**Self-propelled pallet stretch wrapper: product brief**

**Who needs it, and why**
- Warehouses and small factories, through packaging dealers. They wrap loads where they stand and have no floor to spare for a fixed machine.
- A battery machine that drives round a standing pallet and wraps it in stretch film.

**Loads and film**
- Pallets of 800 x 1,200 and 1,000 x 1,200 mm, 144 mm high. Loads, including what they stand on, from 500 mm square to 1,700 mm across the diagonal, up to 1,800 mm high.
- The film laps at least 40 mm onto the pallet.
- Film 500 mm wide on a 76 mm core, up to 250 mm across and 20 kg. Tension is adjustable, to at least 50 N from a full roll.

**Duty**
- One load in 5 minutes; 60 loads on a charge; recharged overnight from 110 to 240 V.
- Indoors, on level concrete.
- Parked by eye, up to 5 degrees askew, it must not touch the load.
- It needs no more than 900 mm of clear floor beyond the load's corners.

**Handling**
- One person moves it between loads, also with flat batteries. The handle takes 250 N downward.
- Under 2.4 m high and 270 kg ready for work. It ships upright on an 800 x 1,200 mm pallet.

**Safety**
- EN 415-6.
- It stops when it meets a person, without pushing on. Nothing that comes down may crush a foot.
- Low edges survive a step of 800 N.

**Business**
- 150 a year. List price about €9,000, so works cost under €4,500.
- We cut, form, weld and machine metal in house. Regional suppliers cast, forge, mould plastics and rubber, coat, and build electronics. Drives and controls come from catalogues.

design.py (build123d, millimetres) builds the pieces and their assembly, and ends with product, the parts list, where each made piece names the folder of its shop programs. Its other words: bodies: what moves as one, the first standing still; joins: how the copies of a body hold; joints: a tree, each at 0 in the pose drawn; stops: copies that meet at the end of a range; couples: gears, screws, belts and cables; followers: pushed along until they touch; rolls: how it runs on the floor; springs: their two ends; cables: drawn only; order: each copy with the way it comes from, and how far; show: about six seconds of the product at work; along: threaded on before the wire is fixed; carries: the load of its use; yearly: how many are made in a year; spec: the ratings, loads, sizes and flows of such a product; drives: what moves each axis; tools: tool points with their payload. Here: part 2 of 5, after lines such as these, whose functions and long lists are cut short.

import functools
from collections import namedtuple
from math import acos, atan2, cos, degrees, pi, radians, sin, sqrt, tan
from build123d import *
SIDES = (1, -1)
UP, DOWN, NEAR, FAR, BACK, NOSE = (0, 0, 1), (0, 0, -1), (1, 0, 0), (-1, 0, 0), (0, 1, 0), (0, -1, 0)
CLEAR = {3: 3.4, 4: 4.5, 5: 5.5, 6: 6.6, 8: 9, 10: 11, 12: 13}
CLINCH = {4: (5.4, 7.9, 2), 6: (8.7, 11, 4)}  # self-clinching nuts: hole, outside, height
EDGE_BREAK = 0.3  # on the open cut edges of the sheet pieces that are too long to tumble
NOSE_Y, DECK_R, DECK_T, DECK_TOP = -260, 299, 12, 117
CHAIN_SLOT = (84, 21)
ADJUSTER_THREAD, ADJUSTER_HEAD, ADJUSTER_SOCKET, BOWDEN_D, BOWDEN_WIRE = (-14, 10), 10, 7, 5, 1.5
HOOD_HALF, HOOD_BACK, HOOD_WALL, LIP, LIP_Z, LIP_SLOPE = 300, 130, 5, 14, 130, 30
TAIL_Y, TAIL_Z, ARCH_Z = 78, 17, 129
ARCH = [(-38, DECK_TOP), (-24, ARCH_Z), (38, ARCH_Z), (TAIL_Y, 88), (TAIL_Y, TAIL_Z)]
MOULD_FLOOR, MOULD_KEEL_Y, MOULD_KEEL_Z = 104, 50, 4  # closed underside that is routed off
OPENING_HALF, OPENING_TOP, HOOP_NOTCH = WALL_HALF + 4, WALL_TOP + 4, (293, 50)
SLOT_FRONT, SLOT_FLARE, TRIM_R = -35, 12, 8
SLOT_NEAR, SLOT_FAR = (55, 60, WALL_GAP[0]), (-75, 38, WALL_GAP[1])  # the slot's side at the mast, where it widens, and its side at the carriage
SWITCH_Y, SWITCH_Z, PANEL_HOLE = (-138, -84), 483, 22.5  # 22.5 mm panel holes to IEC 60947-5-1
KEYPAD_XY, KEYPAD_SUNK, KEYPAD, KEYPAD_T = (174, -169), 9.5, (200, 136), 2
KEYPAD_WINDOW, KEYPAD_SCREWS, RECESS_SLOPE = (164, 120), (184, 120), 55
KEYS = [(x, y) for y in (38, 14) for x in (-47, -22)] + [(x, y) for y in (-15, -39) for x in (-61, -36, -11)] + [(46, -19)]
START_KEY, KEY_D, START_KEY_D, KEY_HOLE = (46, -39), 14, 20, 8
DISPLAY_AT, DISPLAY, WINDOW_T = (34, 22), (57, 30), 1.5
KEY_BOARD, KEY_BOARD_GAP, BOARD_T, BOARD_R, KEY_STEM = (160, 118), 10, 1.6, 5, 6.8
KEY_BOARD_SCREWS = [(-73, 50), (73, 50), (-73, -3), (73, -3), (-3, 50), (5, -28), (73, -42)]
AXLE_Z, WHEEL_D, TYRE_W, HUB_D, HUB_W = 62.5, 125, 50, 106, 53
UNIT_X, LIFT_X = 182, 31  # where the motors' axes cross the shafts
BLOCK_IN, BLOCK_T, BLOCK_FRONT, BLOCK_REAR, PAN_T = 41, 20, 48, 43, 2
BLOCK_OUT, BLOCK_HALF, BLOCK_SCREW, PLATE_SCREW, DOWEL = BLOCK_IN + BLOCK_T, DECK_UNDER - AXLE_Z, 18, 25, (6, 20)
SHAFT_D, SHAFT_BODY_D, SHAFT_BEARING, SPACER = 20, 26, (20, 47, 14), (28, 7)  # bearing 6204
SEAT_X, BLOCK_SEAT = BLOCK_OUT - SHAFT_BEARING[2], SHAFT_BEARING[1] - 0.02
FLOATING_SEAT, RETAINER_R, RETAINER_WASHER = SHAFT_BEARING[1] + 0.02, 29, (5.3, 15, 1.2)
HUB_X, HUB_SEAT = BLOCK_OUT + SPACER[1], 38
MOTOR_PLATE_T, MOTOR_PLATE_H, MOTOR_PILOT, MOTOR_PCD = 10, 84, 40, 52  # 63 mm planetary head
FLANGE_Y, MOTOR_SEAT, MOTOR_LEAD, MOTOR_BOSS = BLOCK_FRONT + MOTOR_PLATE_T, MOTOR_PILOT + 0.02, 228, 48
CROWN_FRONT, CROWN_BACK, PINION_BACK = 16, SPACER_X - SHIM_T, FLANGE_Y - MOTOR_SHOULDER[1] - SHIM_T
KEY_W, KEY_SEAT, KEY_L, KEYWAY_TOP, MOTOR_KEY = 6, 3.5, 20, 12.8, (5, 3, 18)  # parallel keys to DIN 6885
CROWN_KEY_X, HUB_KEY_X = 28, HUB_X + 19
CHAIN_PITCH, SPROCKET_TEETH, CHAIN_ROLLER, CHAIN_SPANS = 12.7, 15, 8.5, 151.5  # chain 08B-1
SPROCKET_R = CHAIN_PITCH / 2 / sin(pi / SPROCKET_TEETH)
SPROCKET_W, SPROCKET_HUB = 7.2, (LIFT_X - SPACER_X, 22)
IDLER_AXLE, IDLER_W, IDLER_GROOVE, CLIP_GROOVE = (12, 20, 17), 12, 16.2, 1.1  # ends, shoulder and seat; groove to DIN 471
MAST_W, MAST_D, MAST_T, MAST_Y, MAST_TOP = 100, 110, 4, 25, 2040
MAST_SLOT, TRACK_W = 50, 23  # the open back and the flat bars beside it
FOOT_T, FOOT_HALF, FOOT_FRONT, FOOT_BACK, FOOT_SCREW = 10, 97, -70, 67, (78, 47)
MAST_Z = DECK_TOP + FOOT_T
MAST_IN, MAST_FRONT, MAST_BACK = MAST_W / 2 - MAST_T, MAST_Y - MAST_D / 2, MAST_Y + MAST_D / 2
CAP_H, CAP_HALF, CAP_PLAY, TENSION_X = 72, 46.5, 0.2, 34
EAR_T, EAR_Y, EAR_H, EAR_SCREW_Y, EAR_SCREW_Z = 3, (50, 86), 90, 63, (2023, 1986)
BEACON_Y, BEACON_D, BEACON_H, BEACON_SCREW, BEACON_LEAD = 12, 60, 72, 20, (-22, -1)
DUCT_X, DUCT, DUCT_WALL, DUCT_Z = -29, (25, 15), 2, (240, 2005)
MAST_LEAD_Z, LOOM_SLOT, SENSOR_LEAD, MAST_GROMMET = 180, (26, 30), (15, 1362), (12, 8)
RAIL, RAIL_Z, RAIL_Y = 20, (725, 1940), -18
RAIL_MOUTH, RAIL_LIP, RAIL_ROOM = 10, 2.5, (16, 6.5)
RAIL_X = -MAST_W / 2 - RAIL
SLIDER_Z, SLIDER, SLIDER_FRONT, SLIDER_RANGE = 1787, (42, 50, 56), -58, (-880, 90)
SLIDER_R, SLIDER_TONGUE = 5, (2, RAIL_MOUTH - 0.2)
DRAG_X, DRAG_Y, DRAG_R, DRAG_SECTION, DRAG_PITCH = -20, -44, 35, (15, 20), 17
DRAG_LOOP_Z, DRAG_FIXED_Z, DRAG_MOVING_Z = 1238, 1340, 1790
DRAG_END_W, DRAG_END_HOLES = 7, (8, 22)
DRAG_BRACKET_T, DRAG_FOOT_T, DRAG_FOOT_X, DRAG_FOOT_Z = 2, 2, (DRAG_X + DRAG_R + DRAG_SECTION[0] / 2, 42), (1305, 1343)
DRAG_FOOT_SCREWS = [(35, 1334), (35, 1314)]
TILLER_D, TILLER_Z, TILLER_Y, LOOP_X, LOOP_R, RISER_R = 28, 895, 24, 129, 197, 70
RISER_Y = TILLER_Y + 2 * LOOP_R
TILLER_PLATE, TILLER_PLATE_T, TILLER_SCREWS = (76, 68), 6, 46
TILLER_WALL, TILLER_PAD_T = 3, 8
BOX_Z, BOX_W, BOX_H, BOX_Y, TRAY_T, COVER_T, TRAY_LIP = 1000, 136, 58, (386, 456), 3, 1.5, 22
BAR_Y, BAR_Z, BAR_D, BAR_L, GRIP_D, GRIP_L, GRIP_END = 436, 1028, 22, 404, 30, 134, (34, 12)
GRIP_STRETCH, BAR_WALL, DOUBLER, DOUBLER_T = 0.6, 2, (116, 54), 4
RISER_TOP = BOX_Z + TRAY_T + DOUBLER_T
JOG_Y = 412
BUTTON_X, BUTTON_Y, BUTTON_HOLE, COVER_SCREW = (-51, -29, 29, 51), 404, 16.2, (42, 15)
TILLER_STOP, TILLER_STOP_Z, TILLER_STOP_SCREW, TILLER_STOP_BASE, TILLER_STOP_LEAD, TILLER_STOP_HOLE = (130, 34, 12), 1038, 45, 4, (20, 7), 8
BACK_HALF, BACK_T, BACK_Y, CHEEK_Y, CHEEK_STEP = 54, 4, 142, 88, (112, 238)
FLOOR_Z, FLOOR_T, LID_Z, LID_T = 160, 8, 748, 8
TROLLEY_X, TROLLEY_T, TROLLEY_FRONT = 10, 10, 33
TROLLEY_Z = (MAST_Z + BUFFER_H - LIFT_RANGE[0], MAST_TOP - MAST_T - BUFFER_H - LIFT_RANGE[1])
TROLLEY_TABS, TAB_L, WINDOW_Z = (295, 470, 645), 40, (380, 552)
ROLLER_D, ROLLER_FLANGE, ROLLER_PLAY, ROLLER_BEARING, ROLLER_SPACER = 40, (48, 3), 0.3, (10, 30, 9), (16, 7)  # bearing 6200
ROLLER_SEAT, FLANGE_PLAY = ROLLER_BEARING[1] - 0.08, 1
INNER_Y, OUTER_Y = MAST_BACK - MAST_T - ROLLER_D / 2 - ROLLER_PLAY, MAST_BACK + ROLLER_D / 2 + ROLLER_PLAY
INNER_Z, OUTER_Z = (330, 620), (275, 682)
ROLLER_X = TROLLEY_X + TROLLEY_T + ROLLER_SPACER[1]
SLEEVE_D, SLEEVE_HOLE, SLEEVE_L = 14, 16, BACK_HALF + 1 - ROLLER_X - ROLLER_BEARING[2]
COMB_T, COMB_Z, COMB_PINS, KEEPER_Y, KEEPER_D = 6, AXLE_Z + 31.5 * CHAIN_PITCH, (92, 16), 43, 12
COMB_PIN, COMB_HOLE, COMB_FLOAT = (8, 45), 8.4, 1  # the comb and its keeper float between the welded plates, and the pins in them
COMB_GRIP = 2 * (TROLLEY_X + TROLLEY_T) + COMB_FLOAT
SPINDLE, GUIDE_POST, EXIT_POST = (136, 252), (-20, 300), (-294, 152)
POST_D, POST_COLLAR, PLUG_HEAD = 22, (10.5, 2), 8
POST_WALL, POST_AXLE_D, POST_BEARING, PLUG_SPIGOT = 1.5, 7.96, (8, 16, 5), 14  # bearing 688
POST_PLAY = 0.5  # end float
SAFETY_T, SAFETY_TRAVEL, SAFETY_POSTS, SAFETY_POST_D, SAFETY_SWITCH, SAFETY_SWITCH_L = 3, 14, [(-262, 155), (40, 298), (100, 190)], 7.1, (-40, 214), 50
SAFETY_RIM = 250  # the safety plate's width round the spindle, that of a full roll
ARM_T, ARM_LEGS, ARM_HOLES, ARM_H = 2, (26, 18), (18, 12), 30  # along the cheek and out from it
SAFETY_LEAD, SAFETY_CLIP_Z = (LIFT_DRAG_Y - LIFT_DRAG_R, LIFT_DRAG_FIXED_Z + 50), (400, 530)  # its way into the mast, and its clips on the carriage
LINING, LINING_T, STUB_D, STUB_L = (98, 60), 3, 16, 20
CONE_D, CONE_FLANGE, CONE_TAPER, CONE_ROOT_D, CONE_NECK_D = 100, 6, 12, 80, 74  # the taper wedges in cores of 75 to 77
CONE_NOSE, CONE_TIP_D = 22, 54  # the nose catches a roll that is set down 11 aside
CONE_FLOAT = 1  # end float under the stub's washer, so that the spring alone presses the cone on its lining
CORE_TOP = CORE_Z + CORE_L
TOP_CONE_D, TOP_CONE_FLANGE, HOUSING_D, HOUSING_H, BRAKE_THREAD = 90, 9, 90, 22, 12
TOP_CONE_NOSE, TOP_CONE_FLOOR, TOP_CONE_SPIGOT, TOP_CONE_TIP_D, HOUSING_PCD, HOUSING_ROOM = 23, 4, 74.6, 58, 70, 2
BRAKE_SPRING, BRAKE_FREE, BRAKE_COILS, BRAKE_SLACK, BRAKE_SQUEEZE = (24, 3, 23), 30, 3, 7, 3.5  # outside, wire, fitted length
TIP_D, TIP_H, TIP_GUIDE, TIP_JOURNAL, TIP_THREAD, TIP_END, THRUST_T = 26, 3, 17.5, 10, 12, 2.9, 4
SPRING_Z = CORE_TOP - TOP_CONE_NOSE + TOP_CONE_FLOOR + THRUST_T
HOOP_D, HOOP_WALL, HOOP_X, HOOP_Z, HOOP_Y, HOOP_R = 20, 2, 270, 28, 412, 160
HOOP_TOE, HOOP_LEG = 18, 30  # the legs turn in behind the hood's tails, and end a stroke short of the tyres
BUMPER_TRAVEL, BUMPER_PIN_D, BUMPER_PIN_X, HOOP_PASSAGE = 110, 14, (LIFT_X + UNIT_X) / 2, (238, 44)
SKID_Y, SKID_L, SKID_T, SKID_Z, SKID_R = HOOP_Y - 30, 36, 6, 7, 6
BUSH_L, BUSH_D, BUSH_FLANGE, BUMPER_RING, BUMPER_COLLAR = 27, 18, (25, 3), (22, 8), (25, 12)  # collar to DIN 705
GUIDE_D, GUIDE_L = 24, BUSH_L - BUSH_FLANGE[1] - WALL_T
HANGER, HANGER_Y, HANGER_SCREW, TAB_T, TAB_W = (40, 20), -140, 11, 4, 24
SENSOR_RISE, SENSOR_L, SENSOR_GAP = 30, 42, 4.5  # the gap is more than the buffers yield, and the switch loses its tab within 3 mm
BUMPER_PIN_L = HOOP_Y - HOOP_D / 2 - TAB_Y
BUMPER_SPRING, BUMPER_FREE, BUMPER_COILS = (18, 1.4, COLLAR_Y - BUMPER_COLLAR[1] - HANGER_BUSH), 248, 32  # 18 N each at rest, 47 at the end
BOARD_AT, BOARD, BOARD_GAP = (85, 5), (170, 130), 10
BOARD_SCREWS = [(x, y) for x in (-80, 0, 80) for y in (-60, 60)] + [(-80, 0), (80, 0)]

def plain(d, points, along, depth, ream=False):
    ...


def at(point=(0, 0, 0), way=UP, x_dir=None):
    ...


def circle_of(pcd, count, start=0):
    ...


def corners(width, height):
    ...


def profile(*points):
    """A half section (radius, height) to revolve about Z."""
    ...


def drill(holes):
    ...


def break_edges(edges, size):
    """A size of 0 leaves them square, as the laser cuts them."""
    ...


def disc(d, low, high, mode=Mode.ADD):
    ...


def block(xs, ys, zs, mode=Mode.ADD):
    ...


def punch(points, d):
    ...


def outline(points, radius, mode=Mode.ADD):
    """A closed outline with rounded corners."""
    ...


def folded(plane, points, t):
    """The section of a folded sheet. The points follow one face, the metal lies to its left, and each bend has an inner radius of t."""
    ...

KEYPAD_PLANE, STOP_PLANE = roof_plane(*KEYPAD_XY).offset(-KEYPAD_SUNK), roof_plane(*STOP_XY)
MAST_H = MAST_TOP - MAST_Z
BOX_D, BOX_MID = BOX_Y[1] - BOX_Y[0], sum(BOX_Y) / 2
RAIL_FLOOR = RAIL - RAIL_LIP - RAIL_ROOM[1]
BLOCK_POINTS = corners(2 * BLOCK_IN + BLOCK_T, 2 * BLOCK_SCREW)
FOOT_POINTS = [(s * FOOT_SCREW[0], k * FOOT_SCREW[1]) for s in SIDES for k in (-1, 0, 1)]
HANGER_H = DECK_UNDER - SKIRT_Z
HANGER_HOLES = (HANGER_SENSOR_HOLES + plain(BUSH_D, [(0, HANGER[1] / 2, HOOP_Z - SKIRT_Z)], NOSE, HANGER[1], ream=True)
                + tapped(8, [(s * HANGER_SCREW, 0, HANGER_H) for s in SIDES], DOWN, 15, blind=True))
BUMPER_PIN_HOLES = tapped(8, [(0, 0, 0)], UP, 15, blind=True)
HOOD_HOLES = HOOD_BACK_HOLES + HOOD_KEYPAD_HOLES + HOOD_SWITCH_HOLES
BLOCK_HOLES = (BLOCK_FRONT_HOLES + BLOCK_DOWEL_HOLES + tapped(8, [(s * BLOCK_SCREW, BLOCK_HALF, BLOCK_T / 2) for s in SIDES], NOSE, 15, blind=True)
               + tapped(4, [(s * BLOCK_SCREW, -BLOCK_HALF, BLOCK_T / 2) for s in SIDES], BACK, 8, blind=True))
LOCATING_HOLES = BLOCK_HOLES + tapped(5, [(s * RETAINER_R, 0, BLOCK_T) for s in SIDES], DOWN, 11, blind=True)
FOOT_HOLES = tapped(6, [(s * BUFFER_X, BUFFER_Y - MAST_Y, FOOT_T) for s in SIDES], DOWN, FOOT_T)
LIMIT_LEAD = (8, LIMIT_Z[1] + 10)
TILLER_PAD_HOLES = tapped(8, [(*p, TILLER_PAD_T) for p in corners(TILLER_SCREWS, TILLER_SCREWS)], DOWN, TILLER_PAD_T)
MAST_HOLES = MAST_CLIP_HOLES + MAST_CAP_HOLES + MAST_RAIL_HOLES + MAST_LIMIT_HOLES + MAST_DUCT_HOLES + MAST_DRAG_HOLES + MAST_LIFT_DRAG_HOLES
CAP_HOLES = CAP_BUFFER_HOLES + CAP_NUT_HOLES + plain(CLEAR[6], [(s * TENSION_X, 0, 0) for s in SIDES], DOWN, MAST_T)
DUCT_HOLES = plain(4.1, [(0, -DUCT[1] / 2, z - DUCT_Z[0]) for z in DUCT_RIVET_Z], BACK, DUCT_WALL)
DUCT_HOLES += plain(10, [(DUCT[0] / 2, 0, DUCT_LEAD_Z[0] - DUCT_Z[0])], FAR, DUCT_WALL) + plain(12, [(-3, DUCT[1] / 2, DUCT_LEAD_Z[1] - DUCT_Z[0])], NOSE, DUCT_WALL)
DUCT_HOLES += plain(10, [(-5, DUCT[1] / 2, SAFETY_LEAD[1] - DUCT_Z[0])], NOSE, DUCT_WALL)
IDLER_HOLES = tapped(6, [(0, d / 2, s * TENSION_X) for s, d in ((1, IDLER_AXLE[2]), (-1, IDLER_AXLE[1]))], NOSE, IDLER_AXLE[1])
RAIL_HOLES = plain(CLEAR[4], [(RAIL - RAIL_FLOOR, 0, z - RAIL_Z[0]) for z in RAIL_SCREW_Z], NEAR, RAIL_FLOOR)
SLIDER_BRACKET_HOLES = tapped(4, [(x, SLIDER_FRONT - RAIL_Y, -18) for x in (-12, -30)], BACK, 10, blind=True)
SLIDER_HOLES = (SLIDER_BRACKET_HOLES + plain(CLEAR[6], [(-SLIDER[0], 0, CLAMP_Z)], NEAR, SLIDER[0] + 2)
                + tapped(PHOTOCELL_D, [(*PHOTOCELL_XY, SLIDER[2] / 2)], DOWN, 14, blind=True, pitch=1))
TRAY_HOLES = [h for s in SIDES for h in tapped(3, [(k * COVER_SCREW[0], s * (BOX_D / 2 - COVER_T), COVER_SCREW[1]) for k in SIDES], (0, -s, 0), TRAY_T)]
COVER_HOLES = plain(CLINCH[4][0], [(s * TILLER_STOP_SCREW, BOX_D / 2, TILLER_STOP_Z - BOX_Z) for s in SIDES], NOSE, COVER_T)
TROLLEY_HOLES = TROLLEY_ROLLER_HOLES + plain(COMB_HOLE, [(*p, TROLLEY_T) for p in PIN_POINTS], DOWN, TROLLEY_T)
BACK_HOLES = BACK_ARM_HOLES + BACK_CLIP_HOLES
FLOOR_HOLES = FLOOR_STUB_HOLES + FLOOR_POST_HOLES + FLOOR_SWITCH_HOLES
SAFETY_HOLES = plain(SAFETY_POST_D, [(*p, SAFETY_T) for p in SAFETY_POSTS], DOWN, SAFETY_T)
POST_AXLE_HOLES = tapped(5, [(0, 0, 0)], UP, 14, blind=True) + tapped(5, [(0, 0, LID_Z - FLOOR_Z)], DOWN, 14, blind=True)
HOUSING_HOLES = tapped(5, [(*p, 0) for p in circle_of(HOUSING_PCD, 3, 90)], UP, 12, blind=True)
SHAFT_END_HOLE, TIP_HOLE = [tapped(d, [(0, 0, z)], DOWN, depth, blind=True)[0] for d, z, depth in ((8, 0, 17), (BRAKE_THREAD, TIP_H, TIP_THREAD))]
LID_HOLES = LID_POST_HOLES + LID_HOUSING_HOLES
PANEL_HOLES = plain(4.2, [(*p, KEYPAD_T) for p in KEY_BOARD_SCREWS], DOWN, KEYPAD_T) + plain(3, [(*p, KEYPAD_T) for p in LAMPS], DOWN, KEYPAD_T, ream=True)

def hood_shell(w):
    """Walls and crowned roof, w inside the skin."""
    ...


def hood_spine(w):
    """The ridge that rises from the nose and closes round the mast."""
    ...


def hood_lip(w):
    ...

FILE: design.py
@functools.cache
def hood_body(w):
    """The closed moulding (w = 0) or the room in it (w = the wall)."""
    with BuildPart() as body:
        add(hood_shell(w))
        add(hood_spine(w))
        fillet(body.edges(Select.NEW), 14 + w)
        add(hood_lip(w))
        fillet(body.edges(Select.NEW), 30 + w)
        with BuildSketch(Plane.YZ):
            outline([(-700, -50), (MOULD_KEEL_Y + w, -50), (MOULD_KEEL_Y + w, MOULD_FLOOR + w), (-700, MOULD_FLOOR + w)], 6 + w)
        extrude(amount=400, both=True, mode=Mode.SUBTRACT)
        with BuildSketch(KEYPAD_PLANE.offset(12 - w)):
            flare = 12 * tan(radians(RECESS_SLOPE)) + 0.3 * w
            RectangleRounded(KEYPAD[0] + 2 + 2 * flare, KEYPAD[1] + 2 + 2 * flare, 6 + flare)
        extrude(amount=-12, taper=RECESS_SLOPE, mode=Mode.SUBTRACT)
    return body.part


def slot_side(close, step, wide):
    return [(close, SLOT_FRONT), (close, step), (wide, step + SLOT_FLARE), (wide, 200)]


MAST_OPENING = slot_side(*SLOT_FAR)[::-1] + slot_side(*SLOT_NEAR)
REAR_OPENING = [(HOOP_NOTCH[0], -20), HOOP_NOTCH, (OPENING_HALF, HOOP_NOTCH[1]), (OPENING_HALF, OPENING_TOP)]
REAR_OPENING += [(-x, z) for x, z in REAR_OPENING[::-1]]


def make_hood():
    with BuildPart() as hood:
        add(hood_body(0))
        add(hood_body(HOOD_WALL), mode=Mode.SUBTRACT)
        with BuildSketch(Plane.YZ):
            outline([(-700, -20), (-700, DECK_TOP), *ARCH, (200, TAIL_Z), (200, -20)], TRIM_R)
        extrude(amount=400, both=True, mode=Mode.SUBTRACT)
        with BuildSketch(Plane.XZ.offset(-200)):
            outline(REAR_OPENING, TRIM_R)
        extrude(amount=150, mode=Mode.SUBTRACT)
        with BuildSketch(Plane.XY.offset(OPENING_TOP - 20)):
            outline(MAST_OPENING, TRIM_R)
        extrude(amount=400, mode=Mode.SUBTRACT)
        with BuildSketch(KEYPAD_PLANE):
            RectangleRounded(*KEYPAD_WINDOW, TRIM_R)
        extrude(amount=HOOD_WALL + 1, both=True, mode=Mode.SUBTRACT)
        drill(HOOD_HOLES)
    return hood.part


def make_keypad_panel():
    with BuildPart() as panel:
        with BuildSketch():
            RectangleRounded(*KEYPAD, 5)
            with Locations(DISPLAY_AT):
                RectangleRounded(*DISPLAY, 1, mode=Mode.SUBTRACT)
            punch(KEYS + [START_KEY], KEY_HOLE)
            punch(corners(*KEYPAD_SCREWS), CLEAR[4])
        extrude(amount=KEYPAD_T)
        drill(PANEL_HOLES)
    return panel.part


def make_display_window():
    with BuildPart() as window:
        with BuildSketch():
            RectangleRounded(DISPLAY[0] + 8, DISPLAY[1] + 8, 3)
        extrude(amount=WINDOW_T)
    return window.part


def make_board(size, screws):
    with BuildPart() as board:
        with BuildSketch():
            RectangleRounded(*size, BOARD_R)
            punch(screws, 3.2)
        extrude(amount=BOARD_T)
    return board.part


def make_keypad_board():
    return make_board(KEY_BOARD, KEY_BOARD_SCREWS)


def make_control_board():
    return make_board(BOARD, BOARD_SCREWS)


# ---------------------------------------------------------------- drive units

def block_blank():
    with BuildPart() as blank:
        with BuildSketch() as side:
            Polygon((-BLOCK_FRONT, -BLOCK_HALF), (BLOCK_REAR, -BLOCK_HALF), (BLOCK_REAR, BLOCK_HALF), (-BLOCK_FRONT, BLOCK_HALF))
            fillet(side.vertices().group_by(Axis.X)[-1].sort_by(Axis.Y)[0], PAN_T + 0.5)
        extrude(amount=BLOCK_T)
    return blank.part


def make_bearing_block():
    """Holds the bearing behind the bevel wheel, which alone locates the shaft: between a shoulder and two screwed washers that take the gear's thrust."""
    seat, floor = BLOCK_SEAT / 2, BLOCK_T - SHAFT_BEARING[2]
    with BuildPart() as bearing_block:
        add(block_blank())
        revolve(profile((0, 0), (seat - 3, 0), (seat - 3, floor), (seat, floor), (seat, BLOCK_T - 0.5), (seat + 0.5, BLOCK_T), (0, BLOCK_T)), Axis.Z, mode=Mode.SUBTRACT)
        drill(LOCATING_HOLES)
    return bearing_block.part


def make_floating_block():
    """Bored through to G7, so that the shaft's other bearing slides to wherever the stack of gear, shims and spacer puts it."""
    seat = FLOATING_SEAT / 2
    with BuildPart() as floating_block:
        add(block_blank())
        revolve(profile((0, 0), (seat + 0.5, 0), (seat, 0.5), (seat, BLOCK_T - 0.5), (seat + 0.5, BLOCK_T), (0, BLOCK_T)), Axis.Z, mode=Mode.SUBTRACT)
        drill(BLOCK_HOLES)
    return floating_block.part


def make_mirrored_bearing_block():
    with BuildPart() as bearing_block:
        add(mirror(make_bearing_block(), Plane.XY, mode=Mode.PRIVATE))
    return bearing_block.part


PLATE_POINTS, MOTOR_POINTS = corners(2 * BLOCK_IN + BLOCK_T, 2 * PLATE_SCREW), circle_of(MOTOR_PCD, 4, 45)
PLATE_HOLES = [h for size, points in ((8, PLATE_POINTS), (5, MOTOR_POINTS)) for h in plain(CLEAR[size], [(*p, MOTOR_PLATE_T) for p in points], DOWN, MOTOR_PLATE_T)]
PLATE_DOWELS = [(s * (BLOCK_IN + BLOCK_T / 2), 0) for s in SIDES]
PLATE_HOLES += plain(DOWEL[0], [(*p, MOTOR_PLATE_T) for p in PLATE_DOWELS], DOWN, MOTOR_PLATE_T, ream=True)


def make_motor_plate():
    with BuildPart() as plate:
        with BuildSketch():
            RectangleRounded(2 * BLOCK_OUT, MOTOR_PLATE_H, 3)
            punch([(0, 0)], MOTOR_SEAT)
        extrude(amount=MOTOR_PLATE_T)
        drill(PLATE_HOLES)
    return plate.part


def make_gear_pan():
    """Closes the case that the deck, the two blocks and the motor plate form. It is bedded on sealant and holds the gears' grease."""
    with BuildPart() as pan:
        extrude(folded(Plane.YZ, [(BLOCK_REAR, MOTOR_PLATE_H / 2), (BLOCK_REAR, -BLOCK_HALF), (-FLANGE_Y, -BLOCK_HALF)], PAN_T), BLOCK_OUT, both=True)
        with BuildSketch(Plane.XY.offset(-BLOCK_HALF)):
            with Locations(*BLOCK_POINTS):
                Circle(CLEAR[4] / 2)
        extrude(amount=-PAN_T, mode=Mode.SUBTRACT)
    return pan.part


def shaft(low, high, body, keys):
    """A shaft with a thicker body between two shoulders, key seats and a tapped hole in each end."""
    r, big = SHAFT_D / 2, SHAFT_BODY_D / 2
    with BuildPart() as part:
        revolve(profile((0, low), (r - 1, low), (r, low + 1), (r, body[0]), (big - 0.5, body[0]), (big, body[0] + 0.5), (big, body[1] - 0.5), (big - 0.5, body[1]),
                        (r, body[1]), (r, high - 1), (r - 1, high), (0, high)), Axis.Z)
        with BuildSketch(Plane.YZ.offset(r - KEY_SEAT)):
            with Locations(*[(0, z) for z in keys]):
                SlotOverall(KEY_L, KEY_W, rotation=90)
        extrude(amount=KEY_W, mode=Mode.SUBTRACT)
        drill([SHAFT_END_HOLE._replace(at=(0, 0, z), along=way) for z, way in ((low, UP), (high, DOWN))])
    return part.part


WHEEL_SHAFT = (0.5 - BLOCK_OUT, HUB_X + HUB_SEAT - 0.5, (-SEAT_X, CROWN_FRONT), (CROWN_KEY_X, HUB_KEY_X))
LIFT_SHAFT = (0.5 - BLOCK_OUT, BLOCK_OUT - 0.5, (SPROCKET_HUB[1] - LIFT_X, CROWN_FRONT), (CROWN_KEY_X, sum(SPROCKET_HUB) / 2 - LIFT_X))


def make_wheel_shaft():
    return shaft(*WHEEL_SHAFT)


def make_lift_shaft():
    return shaft(*LIFT_SHAFT)


def ring(bore, outside, length, edge=0.3):
    r, big = bore / 2, outside / 2
    with BuildPart() as part:
        revolve(profile((r + edge, 0), (big - edge, 0), (big, edge), (big, length - edge), (big - edge, length), (r + edge, length), (r, length - edge), (r, edge)), Axis.Z)
    return part.part


def make_shaft_spacer():
    return ring(SHAFT_D + 0.2, *SPACER)


def keyway(width, top, low, high):
    block((0, top), (-width / 2, width / 2), (low, high), Mode.SUBTRACT)


def make_wheel_hub():
    r, big = SHAFT_D / 2 + 0.01, HUB_D / 2
    with BuildPart() as hub:
        revolve(profile((r + 0.5, 0), (big - 1, 0), (big, 1), (big, HUB_W - 1), (big - 1, HUB_W), (big - 6, HUB_W), (17, HUB_W - 7), (15, HUB_W - 9),
                        (15, HUB_SEAT), (r, HUB_SEAT), (r, 0.5)), Axis.Z)
        keyway(KEY_W, KEYWAY_TOP, 0, HUB_SEAT)
    return hub.part


# ---------------------------------------------------------------- mast

def make_mast(edge=EDGE_BREAK):
    x, y = MAST_W / 2, MAST_D / 2
    with BuildPart() as mast:
        extrude(folded(Plane.XY, [(-x, y - MAST_T), (-x, -y), (x, -y), (x, y - MAST_T)], MAST_T), MAST_H, dir=UP)
        rear = mast.edges().filter_by(Axis.Z).group_by(Axis.Y)[-1].sort_by(Axis.X)
        break_edges(mast.faces().sort_by(Axis.Z)[-1].edges() + [rear[0], rear[-1]], edge)
        with BuildSketch(Plane.XZ.offset(y)):
            with Locations((0, MAST_LEAD_Z - MAST_Z)):
                SlotCenterToCenter(*LOOM_SLOT)
            with Locations((SENSOR_LEAD[0], SENSOR_LEAD[1] - MAST_Z)):
                Circle(MAST_GROMMET[0] / 2)
        extrude(amount=-MAST_T, mode=Mode.SUBTRACT)
        with BuildSketch(Plane.YZ.offset(x)):
            with Locations((TILLER_Y - MAST_Y, TILLER_Z - MAST_Z)):
                Circle(TILLER_D / 2 - TILLER_WALL)
                with GridLocations(TILLER_SCREWS, TILLER_SCREWS, 2, 2):
                    Circle(CLEAR[8] / 2)
        extrude(amount=-MAST_T, mode=Mode.SUBTRACT)
        with BuildSketch(Plane.YZ.offset(-x)):
            with Locations(*[(y - MAST_Y, z - MAST_Z) for y, z in (LIMIT_LEAD, SAFETY_LEAD)]):
                Circle(MAST_GROMMET[0] / 2)
        extrude(amount=MAST_T, mode=Mode.SUBTRACT)
        drill(MAST_HOLES)
    return mast.part


def make_mast_track():
    """A flat bar along each rear edge of the mast, on both faces of which the carriage's rollers run.

    The pair is clamped to a gauge bar of the slot's width and welded so; its 2 mm of lap on the wall takes up the scatter of the folds.
    """
    with BuildPart() as track:
        with BuildSketch():
            Rectangle(TRACK_W, MAST_T)
        extrude(amount=MAST_H)
    return track.part


def make_mast_foot():
    with BuildPart() as foot:
        with BuildSketch():
            with Locations((0, (FOOT_FRONT + FOOT_BACK) / 2)):
                RectangleRounded(2 * FOOT_HALF, FOOT_BACK - FOOT_FRONT, 10)
            RectangleRounded(CHAIN_SLOT[1], CHAIN_SLOT[0], 5, mode=Mode.SUBTRACT)
            punch(FOOT_POINTS, CLEAR[10])
            # The heads of the lift drive's screws stand free in the foot, so the drive comes off under the standing mast
            punch([(LIFT_X + x, y) for x, y in BLOCK_POINTS[:2]], 15)
            with Locations((LIFT_X + BLOCK_POINTS[2][0] + 4, 0)):
                RectangleRounded(24, 2 * BLOCK_SCREW + 16, 7, mode=Mode.SUBTRACT)
        extrude(amount=FOOT_T)
        drill(FOOT_HOLES)
    return foot.part


def make_mast_cap():
    x, reach = MAST_IN - CAP_PLAY, MAST_D / 2 - MAST_T - CAP_PLAY
    with BuildPart() as cap:
        extrude(folded(Plane.XZ, [(x, -CAP_H), (x, 0), (-x, 0), (-x, -CAP_H)], MAST_T), CAP_HALF, both=True)
        block((-32, 32), (-reach, reach), (-MAST_T, 0))
        with BuildSketch():
            with Locations(*[(0, BEACON_Y - MAST_Y + s * BEACON_SCREW) for s in SIDES]):
                Circle(CLEAR[4] / 2)
            with Locations((BEACON_LEAD[0], BEACON_LEAD[1] - MAST_Y)):
                Circle(4)
        extrude(amount=-MAST_T, mode=Mode.SUBTRACT)
        with BuildSketch(Plane.YZ):
            with Locations((0, -CAP_H)):
                SlotOverall(64, 12.4, rotation=90)
        extrude(amount=MAST_W, both=True, mode=Mode.SUBTRACT)
        drill(CAP_HOLES)
    return cap.part


def make_mast_ear():
    with BuildPart() as ear:
        with BuildSketch():
            with Locations((sum(EAR_Y) / 2 - EAR_SCREW_Y, -EAR_H / 2)):
                RectangleRounded(EAR_Y[1] - EAR_Y[0], EAR_H, 4)
            punch([(0, z - MAST_TOP) for z in EAR_SCREW_Z], CLEAR[6])
        extrude(amount=EAR_T)
    return ear.part


def make_cable_duct():
    with BuildPart() as duct:
        with BuildSketch():
            Rectangle(*DUCT)
            Rectangle(DUCT[0] - 2 * DUCT_WALL, DUCT[1] - 2 * DUCT_WALL, mode=Mode.SUBTRACT)
        extrude(amount=DUCT_Z[1] - DUCT_Z[0])
        drill(DUCT_HOLES)
    return duct.part


def make_idler_axle():
    end, shoulder = MAST_IN - 0.5, MAST_IN - MAST_T - 0.6
    (pin, big, seat), half = (d / 2 for d in IDLER_AXLE), IDLER_W / 2
    with BuildPart() as axle:
        seat -= 0.01
        revolve(profile((0, -end), (pin - 0.5, -end), (pin, 0.5 - end), (pin, -shoulder), (big - 0.5, -shoulder), (big, 0.5 - shoulder), (big, -half), (seat, -half),
                        (seat, half), (IDLER_GROOVE / 2, half), (IDLER_GROOVE / 2, half + CLIP_GROOVE), (seat, half + CLIP_GROOVE),
                        (seat, shoulder - 0.5), (seat - 0.5, shoulder), (pin, shoulder), (pin, end - 0.5), (pin - 0.5, end), (0, end)), Axis.Z)
        drill(IDLER_HOLES)
    return axle.part


RAIL_SECTION = [(0, RAIL_MOUTH / 2), (RAIL_LIP, RAIL_MOUTH / 2), (RAIL_LIP, RAIL_ROOM[0] / 2), (RAIL - RAIL_FLOOR, RAIL_ROOM[0] / 2)]
RAIL_SECTION = [(RAIL, RAIL / 2), (0, RAIL / 2)] + RAIL_SECTION
RAIL_SECTION += [(x, -y) for x, y in RAIL_SECTION[::-1]]


def make_sensor_rail():
    with BuildPart() as rail:
        with BuildSketch():
            Polygon(*RAIL_SECTION)
        extrude(amount=RAIL_Z[1] - RAIL_Z[0], dir=UP)
        drill(RAIL_HOLES)
    return rail.part


def make_slider():
    front, tongue = SLIDER_FRONT - RAIL_Y, SLIDER_TONGUE[1] / 2
    with BuildPart() as slider:
        with BuildSketch(Plane.YZ):
            with Locations((front + SLIDER[1] / 2, 0)):
                RectangleRounded(SLIDER[1], SLIDER[2], SLIDER_R)
        extrude(amount=-SLIDER[0])
        block((0, SLIDER_TONGUE[0]), (-tongue, tongue), (-SLIDER[2] / 2, SLIDER[2] / 2))
        drill(SLIDER_HOLES)
    return slider.part

DRAG_END_X = DRAG_X - DRAG_R - (DRAG_SECTION[0] + DRAG_END_W) / 2
DRAG_END_SCREWS = [(DRAG_END_X - RAIL_X, DRAG_MOVING_Z - SLIDER_Z - down) for down in DRAG_END_HOLES]


def make_drag_bracket():
    """An arm from the slider that holds the drag chain's moving end, and a slotted guard in front of the loop."""
    t, side, low, high = DRAG_BRACKET_T, 102, -152, -52
    with BuildPart() as bracket:
        extrude(folded(Plane.XY.offset(low), [(-38, -t), (side, -t), (side, 14)], t), 160, dir=UP)
        with BuildSketch(Plane.XZ):
            Polygon((-38, 4), (-38, -30), (24, -30), (42, high), (42, low), (side, low), (side, high), (66, high), (42, 4))
            with Locations((70, (low + high) / 2)):
                SlotOverall(56, 12, rotation=90, mode=Mode.SUBTRACT)
            punch([(h.at[0], h.at[2]) for h in SLIDER_BRACKET_HOLES], CLEAR[4])
            punch(DRAG_END_SCREWS, CLEAR[3])
        extrude(amount=20, both=True, mode=Mode.INTERSECT)
    return bracket.part


DRAG_LINK_Z = [DRAG_FIXED_Z - down for down in DRAG_END_HOLES]


def make_drag_foot():
    """An angle on the mast's front face that holds the drag chain's fixed end."""
    (left, right), (low, high), out = DRAG_FOOT_X, DRAG_FOOT_Z, DRAG_Y - MAST_FRONT
    with BuildPart() as foot:
        extrude(folded(Plane.XY, [(right, 0), (left, 0), (left, out - 8)], DRAG_FOOT_T), high - low, dir=UP)
        with BuildSketch(Plane.XZ):
            with Locations(*[(x, z - low) for x, z in DRAG_FOOT_SCREWS]):
                Circle(CLEAR[4] / 2)
        extrude(amount=DRAG_FOOT_T, mode=Mode.SUBTRACT)
        with BuildSketch(Plane.YZ.offset(left)):
            with Locations(*[(out, z - low) for z in DRAG_LINK_Z]):
                Circle(CLEAR[3] / 2)
        extrude(amount=DRAG_FOOT_T, mode=Mode.SUBTRACT)
    return foot.part


# ---------------------------------------------------------------- tiller and bumper

def tube_along(path, d, wall):
    with BuildPart() as tube:
        with BuildSketch(Plane(path @ 0, z_dir=path % 0)):
            Circle(d / 2)
            Circle(d / 2 - wall, mode=Mode.SUBTRACT)
        sweep(path=path)
    return tube.part


TILLER_X = MAST_W / 2 + TILLER_PAD_T + TILLER_PLATE_T


def make_tiller():
    with BuildLine() as path:
        out = Line((0, 0, 0), (LOOP_X - TILLER_X, 0, 0))
        loop = JernArc(out @ 1, out % 1, LOOP_R, 180)
        FilletPolyline(loop @ 1, (-TILLER_X, 2 * LOOP_R, 0), (-TILLER_X, 2 * LOOP_R, RISER_TOP - TILLER_Z), radius=RISER_R)
    return tube_along(path.wire(), TILLER_D, TILLER_WALL)


def make_tiller_plate():
    with BuildPart() as plate:
        with BuildSketch():
            RectangleRounded(*TILLER_PLATE, 5)
            punch([(0, 0)], TILLER_D - 2 * TILLER_WALL)
            punch(corners(TILLER_SCREWS, TILLER_SCREWS), CLEAR[8])
        extrude(amount=TILLER_PLATE_T)
    return plate.part


def make_tiller_pad():
    """Welded on the mast, to give the tiller's screws a full thread."""
    with BuildPart() as pad:
        with BuildSketch():
            RectangleRounded(*TILLER_PLATE, 5)
            punch([(0, 0)], TILLER_D - 2 * TILLER_WALL)
        extrude(amount=TILLER_PAD_T)
        drill(TILLER_PAD_HOLES)
    return pad.part


def make_tray_doubler():
    with BuildPart() as doubler:
        with BuildSketch():
            RectangleRounded(*DOUBLER, 5)
            punch([(0, RISER_Y - BOX_MID)], TILLER_D + 0.4)
        extrude(amount=DOUBLER_T)
    return doubler.part


def make_handle_tray():
    t, x, y, high = TRAY_T, BOX_W / 2, BOX_D / 2 - COVER_T, BOX_H - COVER_T - 0.3
    with BuildPart() as tray:
        extrude(folded(Plane.XZ, [(-x, high), (-x, 0), (x, 0), (x, high)], t), y - 3 * t, both=True)
        extrude(folded(Plane.YZ, [(-y, TRAY_LIP), (-y, 0), (y, 0), (y, TRAY_LIP)], t), x - 3 * t, both=True)
        with BuildSketch(Plane.YZ):
            with Locations((0, (high + 4 * t) / 2)):
                RectangleRounded(2 * y - 0.6, high - 4 * t, 2)
        extrude(amount=x, both=True)
        block((t - x, x - t), (-y + t, y - t), (4 * t, high), Mode.SUBTRACT)
        block((t - x, x - t), (-y, y), (TRAY_LIP, high), Mode.SUBTRACT)
        for s in SIDES:
            block((s * (x - t), s * (x - 3 * t)), (-y, y), (4 * t, high), Mode.SUBTRACT)
        with Locations(at((0, BAR_Y - BOX_MID, BAR_Z - BOX_Z), NEAR)):
            disc(BAR_D + 0.4, -x, x, Mode.SUBTRACT)
        with Locations((0, RISER_Y - BOX_MID)):
            disc(TILLER_D + 0.4, 0, t, Mode.SUBTRACT)
        drill(TRAY_HOLES)
    return tray.part


def make_handle_cover():
    y = BOX_D / 2
    with BuildPart() as cover:
        extrude(folded(Plane.YZ, [(y, 0), (y, BOX_H), (-y, BOX_H), (-y, 0)], COVER_T), BOX_W / 2, both=True)
        with BuildSketch(Plane.XY.offset(BOX_H)):
            with Locations((0, JOG_Y - BOX_MID)):
                Circle(PANEL_HOLE / 2)
            with Locations(*[(x, BUTTON_Y - BOX_MID) for x in BUTTON_X]):
                Circle(BUTTON_HOLE / 2)
        extrude(amount=-COVER_T, mode=Mode.SUBTRACT)
        with BuildSketch(Plane.XZ):
            with Locations(*[(s * COVER_SCREW[0], COVER_SCREW[1]) for s in SIDES]):
                Circle(CLEAR[3] / 2)
        extrude(amount=y, both=True, mode=Mode.SUBTRACT)
        with BuildSketch(Plane((0, y, TILLER_STOP_Z - BOX_Z), x_dir=FAR, z_dir=BACK)):
            with Locations(TILLER_STOP_LEAD):
                Circle(TILLER_STOP_HOLE / 2)
        extrude(amount=-COVER_T, mode=Mode.SUBTRACT)
        drill(COVER_HOLES)
    return cover.part


def straight_tube(d, wall, length):
    with BuildPart() as tube:
        with BuildSketch():
            Circle(d / 2)
            Circle(d / 2 - wall, mode=Mode.SUBTRACT)
        extrude(amount=length)
    return tube.part


def make_handlebar():
    return straight_tube(BAR_D, BAR_WALL, BAR_L)


def hoop_end(side):
    """The middle of a leg's end, from the middle of the hoop's front, and the way that the leg points."""
    toe = radians(HOOP_TOE)
    way = Vector(-side * sin(toe), -cos(toe))
    return Vector(side * (HOOP_X - HOOP_R + HOOP_R * cos(toe)), -HOOP_R - HOOP_R * sin(toe)) + way * HOOP_LEG, way


def make_bumper_hoop():
    end, way = hoop_end(1)
    with BuildLine() as path:
        leg = Line(end, end - way * HOOP_LEG)
        bend = JernArc(leg @ 1, leg % 1, HOOP_R, 90 + HOOP_TOE)
        Line(bend @ 1, (HOOP_R - HOOP_X, 0))
        mirror([leg, bend], Plane.YZ)
    return tube_along(path.wire(), HOOP_D, HOOP_WALL)


def make_bumper_pin():
    """Bright bar, welded behind the hoop's front in a jig. Z = 0 is its inner end."""
    with BuildPart() as pin:
        disc(BUMPER_PIN_D, 0, BUMPER_PIN_L)
        drill(BUMPER_PIN_HOLES)
    return pin.part


def make_bumper_ring():
    """Welded on the pin, it ends the stroke before the hoop's legs reach the tyres."""
    return ring(BUMPER_PIN_D + 0.2, *BUMPER_RING)


def make_bumper_skid():
    """Welded under the pin's outer end. It lands on the floor when someone steps on the hoop, while the pin is still elastic."""
    with BuildPart() as skid:
        with BuildSketch() as side:
            Rectangle(SKID_L, HOOP_Z - BUMPER_PIN_D / 2 - SKID_Z, align=(Align.MAX, Align.MIN))
            fillet(side.vertices().group_by(Axis.Y)[0], SKID_R)
        extrude(amount=SKID_T)
    return skid.part


def make_bumper_tab():
    """Screwed on the pin's inner end. The switch sees it only while the hoop is right out."""
    with BuildPart() as tab:
        with BuildSketch():
            with Locations((0, SENSOR_RISE / 2)):
                SlotCenterToCenter(SENSOR_RISE, TAB_W, rotation=90)
            punch([(0, 0)], 8.4)
        extrude(amount=TAB_T)
    return tab.part


def make_bumper_hanger():
    with BuildPart() as hanger:
        with BuildSketch():
            Rectangle(*HANGER)
        extrude(amount=HANGER_H)
        drill(HANGER_HOLES)
    return hanger.part


def make_bumper_guide():
    """Welded on the rear wall and reamed in line with it, so that the bush is carried over its whole length."""
    return straight_tube(GUIDE_D, (GUIDE_D - BUSH_D) / 2, GUIDE_L)


def make_bumper_bush():
    """Its wide bore takes up what the welded pins are out of line."""
    r, big, flange, end = BUMPER_PIN_D / 2 + 0.25, BUSH_D / 2 + 0.04, BUSH_FLANGE[0] / 2, BUSH_L - 0.5
    with BuildPart() as bush:
        revolve(profile((r + 0.4, 0), (flange, 0), (flange, BUSH_FLANGE[1]), (big, BUSH_FLANGE[1]), (big, end - 0.8), (big - 0.8, end), (r, end), (r, 0.4)), Axis.Z)
    return bush.part


def make_bumper_spring():
    return straight_tube(*BUMPER_SPRING)


# ---------------------------------------------------------------- carriage

def make_carriage_back(edge=EDGE_BREAK):
    x, reach, high = BACK_HALF, BACK_Y - CHEEK_Y, LID_Z - FLOOR_Z
    with BuildPart() as back:
        extrude(folded(Plane.XY, [(x, -reach), (x, 0), (-x, 0), (-x, -reach)], BACK_T), high, dir=UP)
        with BuildSketch(Plane.YZ):
            Polygon((-reach, 0), (CHEEK_STEP[0] - BACK_Y, 0), (CHEEK_STEP[0] - BACK_Y, CHEEK_STEP[1] - FLOOR_Z), (-reach, CHEEK_STEP[1] - FLOOR_Z + 12))
            with Locations(*[(OUTER_Y - BACK_Y, z - FLOOR_Z) for z in OUTER_Z]):
                Circle(SLEEVE_HOLE / 2)
            with Locations((-reach, COMB_Z - FLOOR_Z)):
                RectangleRounded(34, 2 * COMB_PINS[1] + 26, 10)  # lets the comb's pins through
        extrude(amount=x, both=True, mode=Mode.SUBTRACT)
        cheeks = [e for e in back.edges().filter_by(Plane.YZ) if e.center().Y < CHEEK_STEP[0] - BACK_Y + 1]
        break_edges(back.faces().sort_by(Axis.Z)[-1].edges() + [e for e in cheeks if e.center().Z < high - 1], edge)
        with BuildSketch(Plane.XZ):
            with Locations(*[(s * (TROLLEY_X + TROLLEY_T / 2), z - FLOOR_Z) for s in SIDES for z in TROLLEY_TABS]):
                Rectangle(TROLLEY_T + 0.3, TAB_L + 0.3)
        extrude(amount=BACK_T, mode=Mode.SUBTRACT)
        drill(BACK_HOLES)
    return back.part


def make_trolley_plate():
    low, high = TROLLEY_Z
    with BuildPart() as plate:
        with BuildSketch():
            Polygon((TROLLEY_FRONT, low + 14), (TROLLEY_FRONT + 14, low), (BACK_Y - BACK_T, low), (BACK_Y - BACK_T, high), (TROLLEY_FRONT + 16, high), (TROLLEY_FRONT, high - 60))
            with Locations(*[(BACK_Y - BACK_T, z) for z in TROLLEY_TABS]):
                Rectangle(2 * BACK_T, TAB_L)
            with Locations(*[(88, z) for z in WINDOW_Z]):
                RectangleRounded(56, 64, 12, mode=Mode.SUBTRACT)
        extrude(amount=TROLLEY_T)
        drill(TROLLEY_HOLES)
    return plate.part


def carriage_plate(t, boss, edge, openings=(), d=0):
    """The outline that the carriage's plates share: arms from its back to the spindle and to the two film rollers."""
    front, (sx, sy), (gx, gy), (ex, ey) = BACK_Y - 2, SPINDLE, GUIDE_POST, EXIT_POST
    with BuildSketch() as sketch:
        outline([(ex - 14, front), (-BACK_HALF - 6, front), (-BACK_HALF - 6, CHEEK_STEP[0] - 4), (BACK_HALF + 6, CHEEK_STEP[0] - 4), (BACK_HALF + 6, BACK_Y),
                 (sx + boss, sy - boss), (sx + boss, sy + boss), (gx + 30, gy + 16), (gx - 20, gy + 16), (-110, ey + 42), (ex - 14, ey + 14)],
                [10, 6, 6, 6, 10, boss, boss, 30, 16, 60, 10])
        for point in openings:
            punch([point], d)
    with BuildPart() as plate:
        extrude(sketch.sketch, t, dir=UP)
        break_edges(plate.edges().filter_by(Plane.XY), edge)
    return plate.part


def make_carriage_floor(edge=EDGE_BREAK):
    with BuildPart() as floor:
        add(carriage_plate(FLOOR_T, 50, edge, SAFETY_POSTS, 9))
        drill(FLOOR_HOLES)
    return floor.part


def make_safety_plate(edge=EDGE_BREAK):
    """Covers a full roll from below, so that no foot gets under the roll's rim without lifting the plate."""
    with BuildPart() as rim:
        disc(SAFETY_RIM, 0, SAFETY_T)
        break_edges(rim.edges().filter_by(GeomType.CIRCLE), edge)
    with BuildPart() as plate:
        add(carriage_plate(SAFETY_T, 50, edge))
        add(Pos(*SPINDLE, 0) * rim.part)
        drill(SAFETY_HOLES)
    return plate.part


def make_carriage_lid(edge=EDGE_BREAK):
    with BuildPart() as lid:
        add(carriage_plate(LID_T, 52, edge, [SPINDLE], TIP_D + 4))
        drill(LID_HOLES)
    return lid.part


def make_guide_roller():
    """Runs on a track of the mast; the flange bears on the track's edge. Z = 0 is the inner face of its bearing."""
    face = MAST_SLOT / 2 - FLANGE_PLAY - ROLLER_X
    low, seat, width = face - ROLLER_FLANGE[1], ROLLER_SEAT / 2, ROLLER_BEARING[2]
    with BuildPart() as roller:
        revolve(profile((seat + 0.5, low), (ROLLER_FLANGE[0] / 2, low), (ROLLER_FLANGE[0] / 2, face), (ROLLER_D / 2, face), (ROLLER_D / 2, width + 2), (ROLLER_D / 2 - 1, width + 3),
                        (seat - 2.5, width + 3), (seat - 2.5, width), (seat, width), (seat, low + 0.5)), Axis.Z)
    return roller.part


def make_roller_spacer():
    return ring(10.2, *ROLLER_SPACER)


def make_roller_sleeve():
    """Goes in from outside, clear through the cheek, so an outer roller is clamped to its trolley plate alone, whatever the weldment's gap."""
    return ring(10.2, SLEEVE_D, SLEEVE_L)


def make_comb_spacer():
    return ring(COMB_HOLE, ROLLER_SPACER[0], TROLLEY_X - (COMB_T + COMB_FLOAT) / 2)


def make_keeper_sleeve():
    """Lies in front of the chain, and keeps it in the comb."""
    return ring(COMB_HOLE, KEEPER_D, 2 * TROLLEY_X - COMB_FLOAT)


def make_lift_drag_arm():
    """An angle on the carriage's far cheek that holds the drag chain's moving end. Its corner is the origin, and its top is z = 0."""
    with BuildPart() as arm:
        extrude(folded(Plane.XY, [(-ARM_LEGS[1], 0), (0, 0), (0, ARM_LEGS[0])], ARM_T), ARM_H, dir=DOWN)
        for down in DRAG_END_HOLES:
            with Locations(at((0, ARM_HOLES[0], -down), FAR)):
                disc(CLEAR[4], 0, ARM_T, Mode.SUBTRACT)
            with Locations(at((-ARM_HOLES[1], 0, -down), BACK)):
                disc(CLEAR[3], 0, ARM_T, Mode.SUBTRACT)
    return arm.part


def make_chain_comb():
    """Its five teeth stand between the rollers of the chain's rear strand. X = 0 is the strand."""
    back = COMB_PINS[0] - MAST_Y - SPROCKET_R
    with BuildPart() as comb:
        with BuildSketch():
            with Locations(((back + 12 - 4) / 2, 0)):
                Rectangle(back + 12 + 4, 5 * CHAIN_PITCH - 8)
            with Locations(*[(-5, (k + 0.5) * CHAIN_PITCH) for k in range(-3, 3)]):
                SlotCenterToCenter(10, CHAIN_ROLLER + 0.3, mode=Mode.SUBTRACT)
            punch([(back, s * COMB_PINS[1]) for s in SIDES], COMB_HOLE)
        extrude(amount=COMB_T)
    return comb.part


POST_L = LID_Z - FLOOR_Z - POST_PLAY - 2 * (POST_COLLAR[1] + PLUG_HEAD)


def make_film_roller():
    return straight_tube(POST_D, POST_WALL, POST_L)


def make_roller_plug():
    seat, spigot, length = POST_BEARING[1] / 2 - 0.005, POST_D / 2 - POST_WALL - 0.1, PLUG_HEAD + PLUG_SPIGOT
    with BuildPart() as plug:
        revolve(profile((seat + 0.3, 0), (seat + 1.2, 0), (POST_D / 2, PLUG_HEAD - 2), (POST_D / 2, PLUG_HEAD), (spigot, PLUG_HEAD), (spigot, length - 1), (spigot - 0.6, length),
                        (seat - 1.5, length), (seat - 1.5, POST_BEARING[2]), (seat, POST_BEARING[2]), (seat, 0.3)), Axis.Z)
    return plug.part


def make_roller_axle():
    with BuildPart() as axle:
        disc(POST_AXLE_D, 0, LID_Z - FLOOR_Z)
        drill(POST_AXLE_HOLES)
    return axle.part


def make_roller_collar():
    return make_washer(POST_BEARING[0] + 0.2, *POST_COLLAR)


# ---------------------------------------------------------------- film brake

def make_brake_lining():
    with BuildPart() as lining:
        with BuildSketch():
            Circle(LINING[0] / 2)
            punch([(0, 0)], LINING[1])
        extrude(amount=LINING_T)
    return lining.part


def make_cone_stub():
    return ring(8.5, STUB_D - 0.08, STUB_L, edge=0.5)


def make_lower_cone():
    r, top, floor = STUB_D / 2, CONE_FLANGE + CONE_NOSE, STUB_L - LINING_T - CONE_FLOAT
    with BuildPart() as cone:
        revolve(profile((r + 0.5, 0), (CONE_D / 2 - 1, 0), (CONE_D / 2, 1), (CONE_D / 2, CONE_FLANGE), (CONE_ROOT_D / 2, CONE_FLANGE),
                        (CONE_NECK_D / 2, CONE_FLANGE + CONE_TAPER), (CONE_TIP_D / 2, top), (15, top), (15, floor), (r, floor), (r, 0.5)), Axis.Z)
    return cone.part


def make_upper_cone():
    """Z = 0 is the face that bears on the core; the spring stands in the cup."""
    r, cup, floor = TIP_JOURNAL / 2 + 0.1, BRAKE_SPRING[0] / 2 + 3, SPRING_Z - THRUST_T - CORE_TOP
    low = floor - TOP_CONE_FLOOR
    with BuildPart() as cone:
        revolve(profile((r, low), (TOP_CONE_TIP_D / 2, low), (TOP_CONE_SPIGOT / 2, -10), (TOP_CONE_SPIGOT / 2, 0), (TOP_CONE_D / 2, 0), (TOP_CONE_D / 2, 5), (cup + 15, 5.5),
                        (cup + 10, TOP_CONE_FLANGE), (cup, TOP_CONE_FLANGE), (cup, floor), (r, floor)), Axis.Z)
    return cone.part


TIP_GROOVE = BRAKE_SPRING[2] + THRUST_T + TOP_CONE_FLOOR + BRAKE_SLACK


def make_brake_tip():
    """Screwed on the rod's end: its head presses the spring, its journal guides the upper cone, and the shoulder between them
    lands on the thrust bearing at the full squeeze, wherever the core's top stands. Turned on from there, the knob locks the roll."""
    r, flank, end = TIP_JOURNAL / 2, -TIP_GROOVE - CLIP_GROOVE, -TIP_GROOVE - CLIP_GROOVE - TIP_END
    shoulder = BRAKE_SQUEEZE - BRAKE_SPRING[2]
    with BuildPart() as tip:
        revolve(profile((0, end), (r - 0.5, end), (r, end + 0.5), (r, flank), (r - 1, flank), (r - 1, -TIP_GROOVE), (r, -TIP_GROOVE), (r, shoulder), (TIP_GUIDE / 2, shoulder),
                        (TIP_GUIDE / 2, 0), (TIP_D / 2, 0), (TIP_D / 2, TIP_H - 1), (TIP_D / 2 - 1, TIP_H), (0, TIP_H)), Axis.Z)
        drill([TIP_HOLE])
    return tip.part


def make_brake_spring():
    return straight_tube(*BRAKE_SPRING)


def make_brake_housing():
    r = HOUSING_D / 2
    with BuildPart() as housing:
        revolve(profile((BRAKE_THREAD / 2 + 2, 0), (r - 0.5, 0), (r, 0.5), (r, HOUSING_H - 3), (r - 3, HOUSING_H), (BRAKE_THREAD / 2, HOUSING_H),
                        (BRAKE_THREAD / 2, HOUSING_ROOM), (BRAKE_THREAD / 2 + 2, HOUSING_ROOM)), Axis.Z)
        drill(HOUSING_HOLES)
    return housing.part


# ---------------------------------------------------------------- bought parts

HEADS = {"ISO4762": {3: (5.5, 3), 4: (7, 4), 5: (8.5, 5), 6: (10, 6), 8: (13, 8), 10: (16, 10)}, "DIN7984": {10: (16, 6)},
         "ISO7380": {3: (5.7, 1.65), 4: (7.6, 2.2), 5: (9.5, 2.75), 6: (10.5, 3.3), 8: (14, 4.4), 10: (17.5, 5.5)},
         "ISO10642": {5: (11.2, 3.1)}}


def hexagon(across, low, high, mode=Mode.ADD):
    with BuildSketch(Plane.XY.offset(low)) as sketch:
        RegularPolygon(across / 2, 6, major_radius=False)
    extrude(sketch.sketch, high - low, mode=mode)


@functools.cache
def make_screw(kind, d, length):
    (across, high), r = HEADS[kind][d], d / 2
    head = {"ISO7380": [(r, 0), (across / 2, 0), (across / 2, 0.15 * high), (0.45 * across, 0.4 * high), (0.2 * across + 0.1 * d, high), (0, high)],
            "ISO10642": [(r, -high), (across / 2, 0), (0, 0)]}.get(kind, [(r, 0), (across / 2, 0), (across / 2, 0.9 * high), (0.45 * across, high), (0, high)])
    with BuildPart() as screw:
        revolve(profile((0, -length), (r - 0.1 * d, -length), (r, 0.1 * d - length), *head), Axis.Z)
        hexagon(0.6 * d, head[-1][1] - 0.55 * high, head[-1][1], Mode.SUBTRACT)
    return screw.part


def make_nut(d, across, high):
    with BuildPart() as nut:
        hexagon(across, 0, high)
        disc(d, 0, high, Mode.SUBTRACT)
    return nut.part


def make_lock_insert_nut(d):
    across, high, whole = {4: (7, 3.2, 5), 6: (10, 5.2, 7)}[d]
    with BuildPart() as nut:
        hexagon(across, 0, high)
        disc(0.9 * across, high, whole)
        disc(d, 0, whole, Mode.SUBTRACT)
    return nut.part


def make_clinch_nut(d):
    hole, outside, high = CLINCH[d]
    with BuildPart() as nut:
        disc(outside, 0, high)
        disc(hole, -0.9, 0)
        disc(d, -0.9, high, Mode.SUBTRACT)
    return nut.part


def make_rivet():
    grip = MAST_T + DUCT_WALL
    with BuildPart() as rivet:
        revolve(profile((0, -grip - 2.4), (2.2, -grip - 1.7), (3.5, -grip), (2, -grip), (2, 0), (3.5, 0), (2.2, 1.7), (0, 2.4)), Axis.Z)
    return rivet.part


def make_washer(bore, outside, t):
    return straight_tube(outside, (outside - bore) / 2, t)


def make_rod(d, low, high):
    with BuildPart() as rod:
        disc(d, low, high)
    return rod.part


def make_dowel():
    with BuildPart() as dowel:
        disc(DOWEL[0], 0, DOWEL[1])
        chamfer(dowel.edges().filter_by(GeomType.CIRCLE), DOWEL[0] / 10)
    return dowel.part


def make_bearing_ring(size, outer):
    bore, outside, width = size
    race = round(bore + 0.32 * (outside - bore), 1)
    return make_washer(race + 0.1, outside, width) if outer else make_washer(bore, race, width)


def make_clip(groove, outside, t, mouth):
    with BuildPart() as clip:
        disc(outside, 0, t)
        disc(groove, 0, t, Mode.SUBTRACT)
        block((0, outside), (-mouth / 2, mouth / 2), (0, t), Mode.SUBTRACT)
    return clip.part


def make_key(shaft_d, wide, seat, length):
    with BuildPart() as key:
        with BuildSketch(Plane.YZ.offset(shaft_d / 2 - seat)):
            SlotOverall(length, wide, rotation=90)
        extrude(amount=wide)
    return key.part


def make_comb_pin():
    d, length = COMB_PIN
    with BuildPart() as pin:
        disc(14, 0, 3)
        disc(d, -length, 0)
        chamfer(pin.edges().sort_by(Axis.Z)[0], 1)
        disc(d, -COMB_GRIP - 1, -COMB_GRIP, Mode.SUBTRACT)
        disc(d - 1, -COMB_GRIP - 1, -COMB_GRIP)
    return pin.part


def make_cable_adjuster():
    """A hollow screw with a socket for the sheath's ferrule."""
    low, high = ADJUSTER_THREAD
    with BuildPart() as adjuster:
        disc(6, low, high)
        hexagon(8, high, high + ADJUSTER_HEAD)
        disc(BOWDEN_WIRE + 1, low, high + ADJUSTER_HEAD, Mode.SUBTRACT)
        disc(BOWDEN_D + 0.2, high + ADJUSTER_HEAD - ADJUSTER_SOCKET, high + ADJUSTER_HEAD, Mode.SUBTRACT)
    return adjuster.part
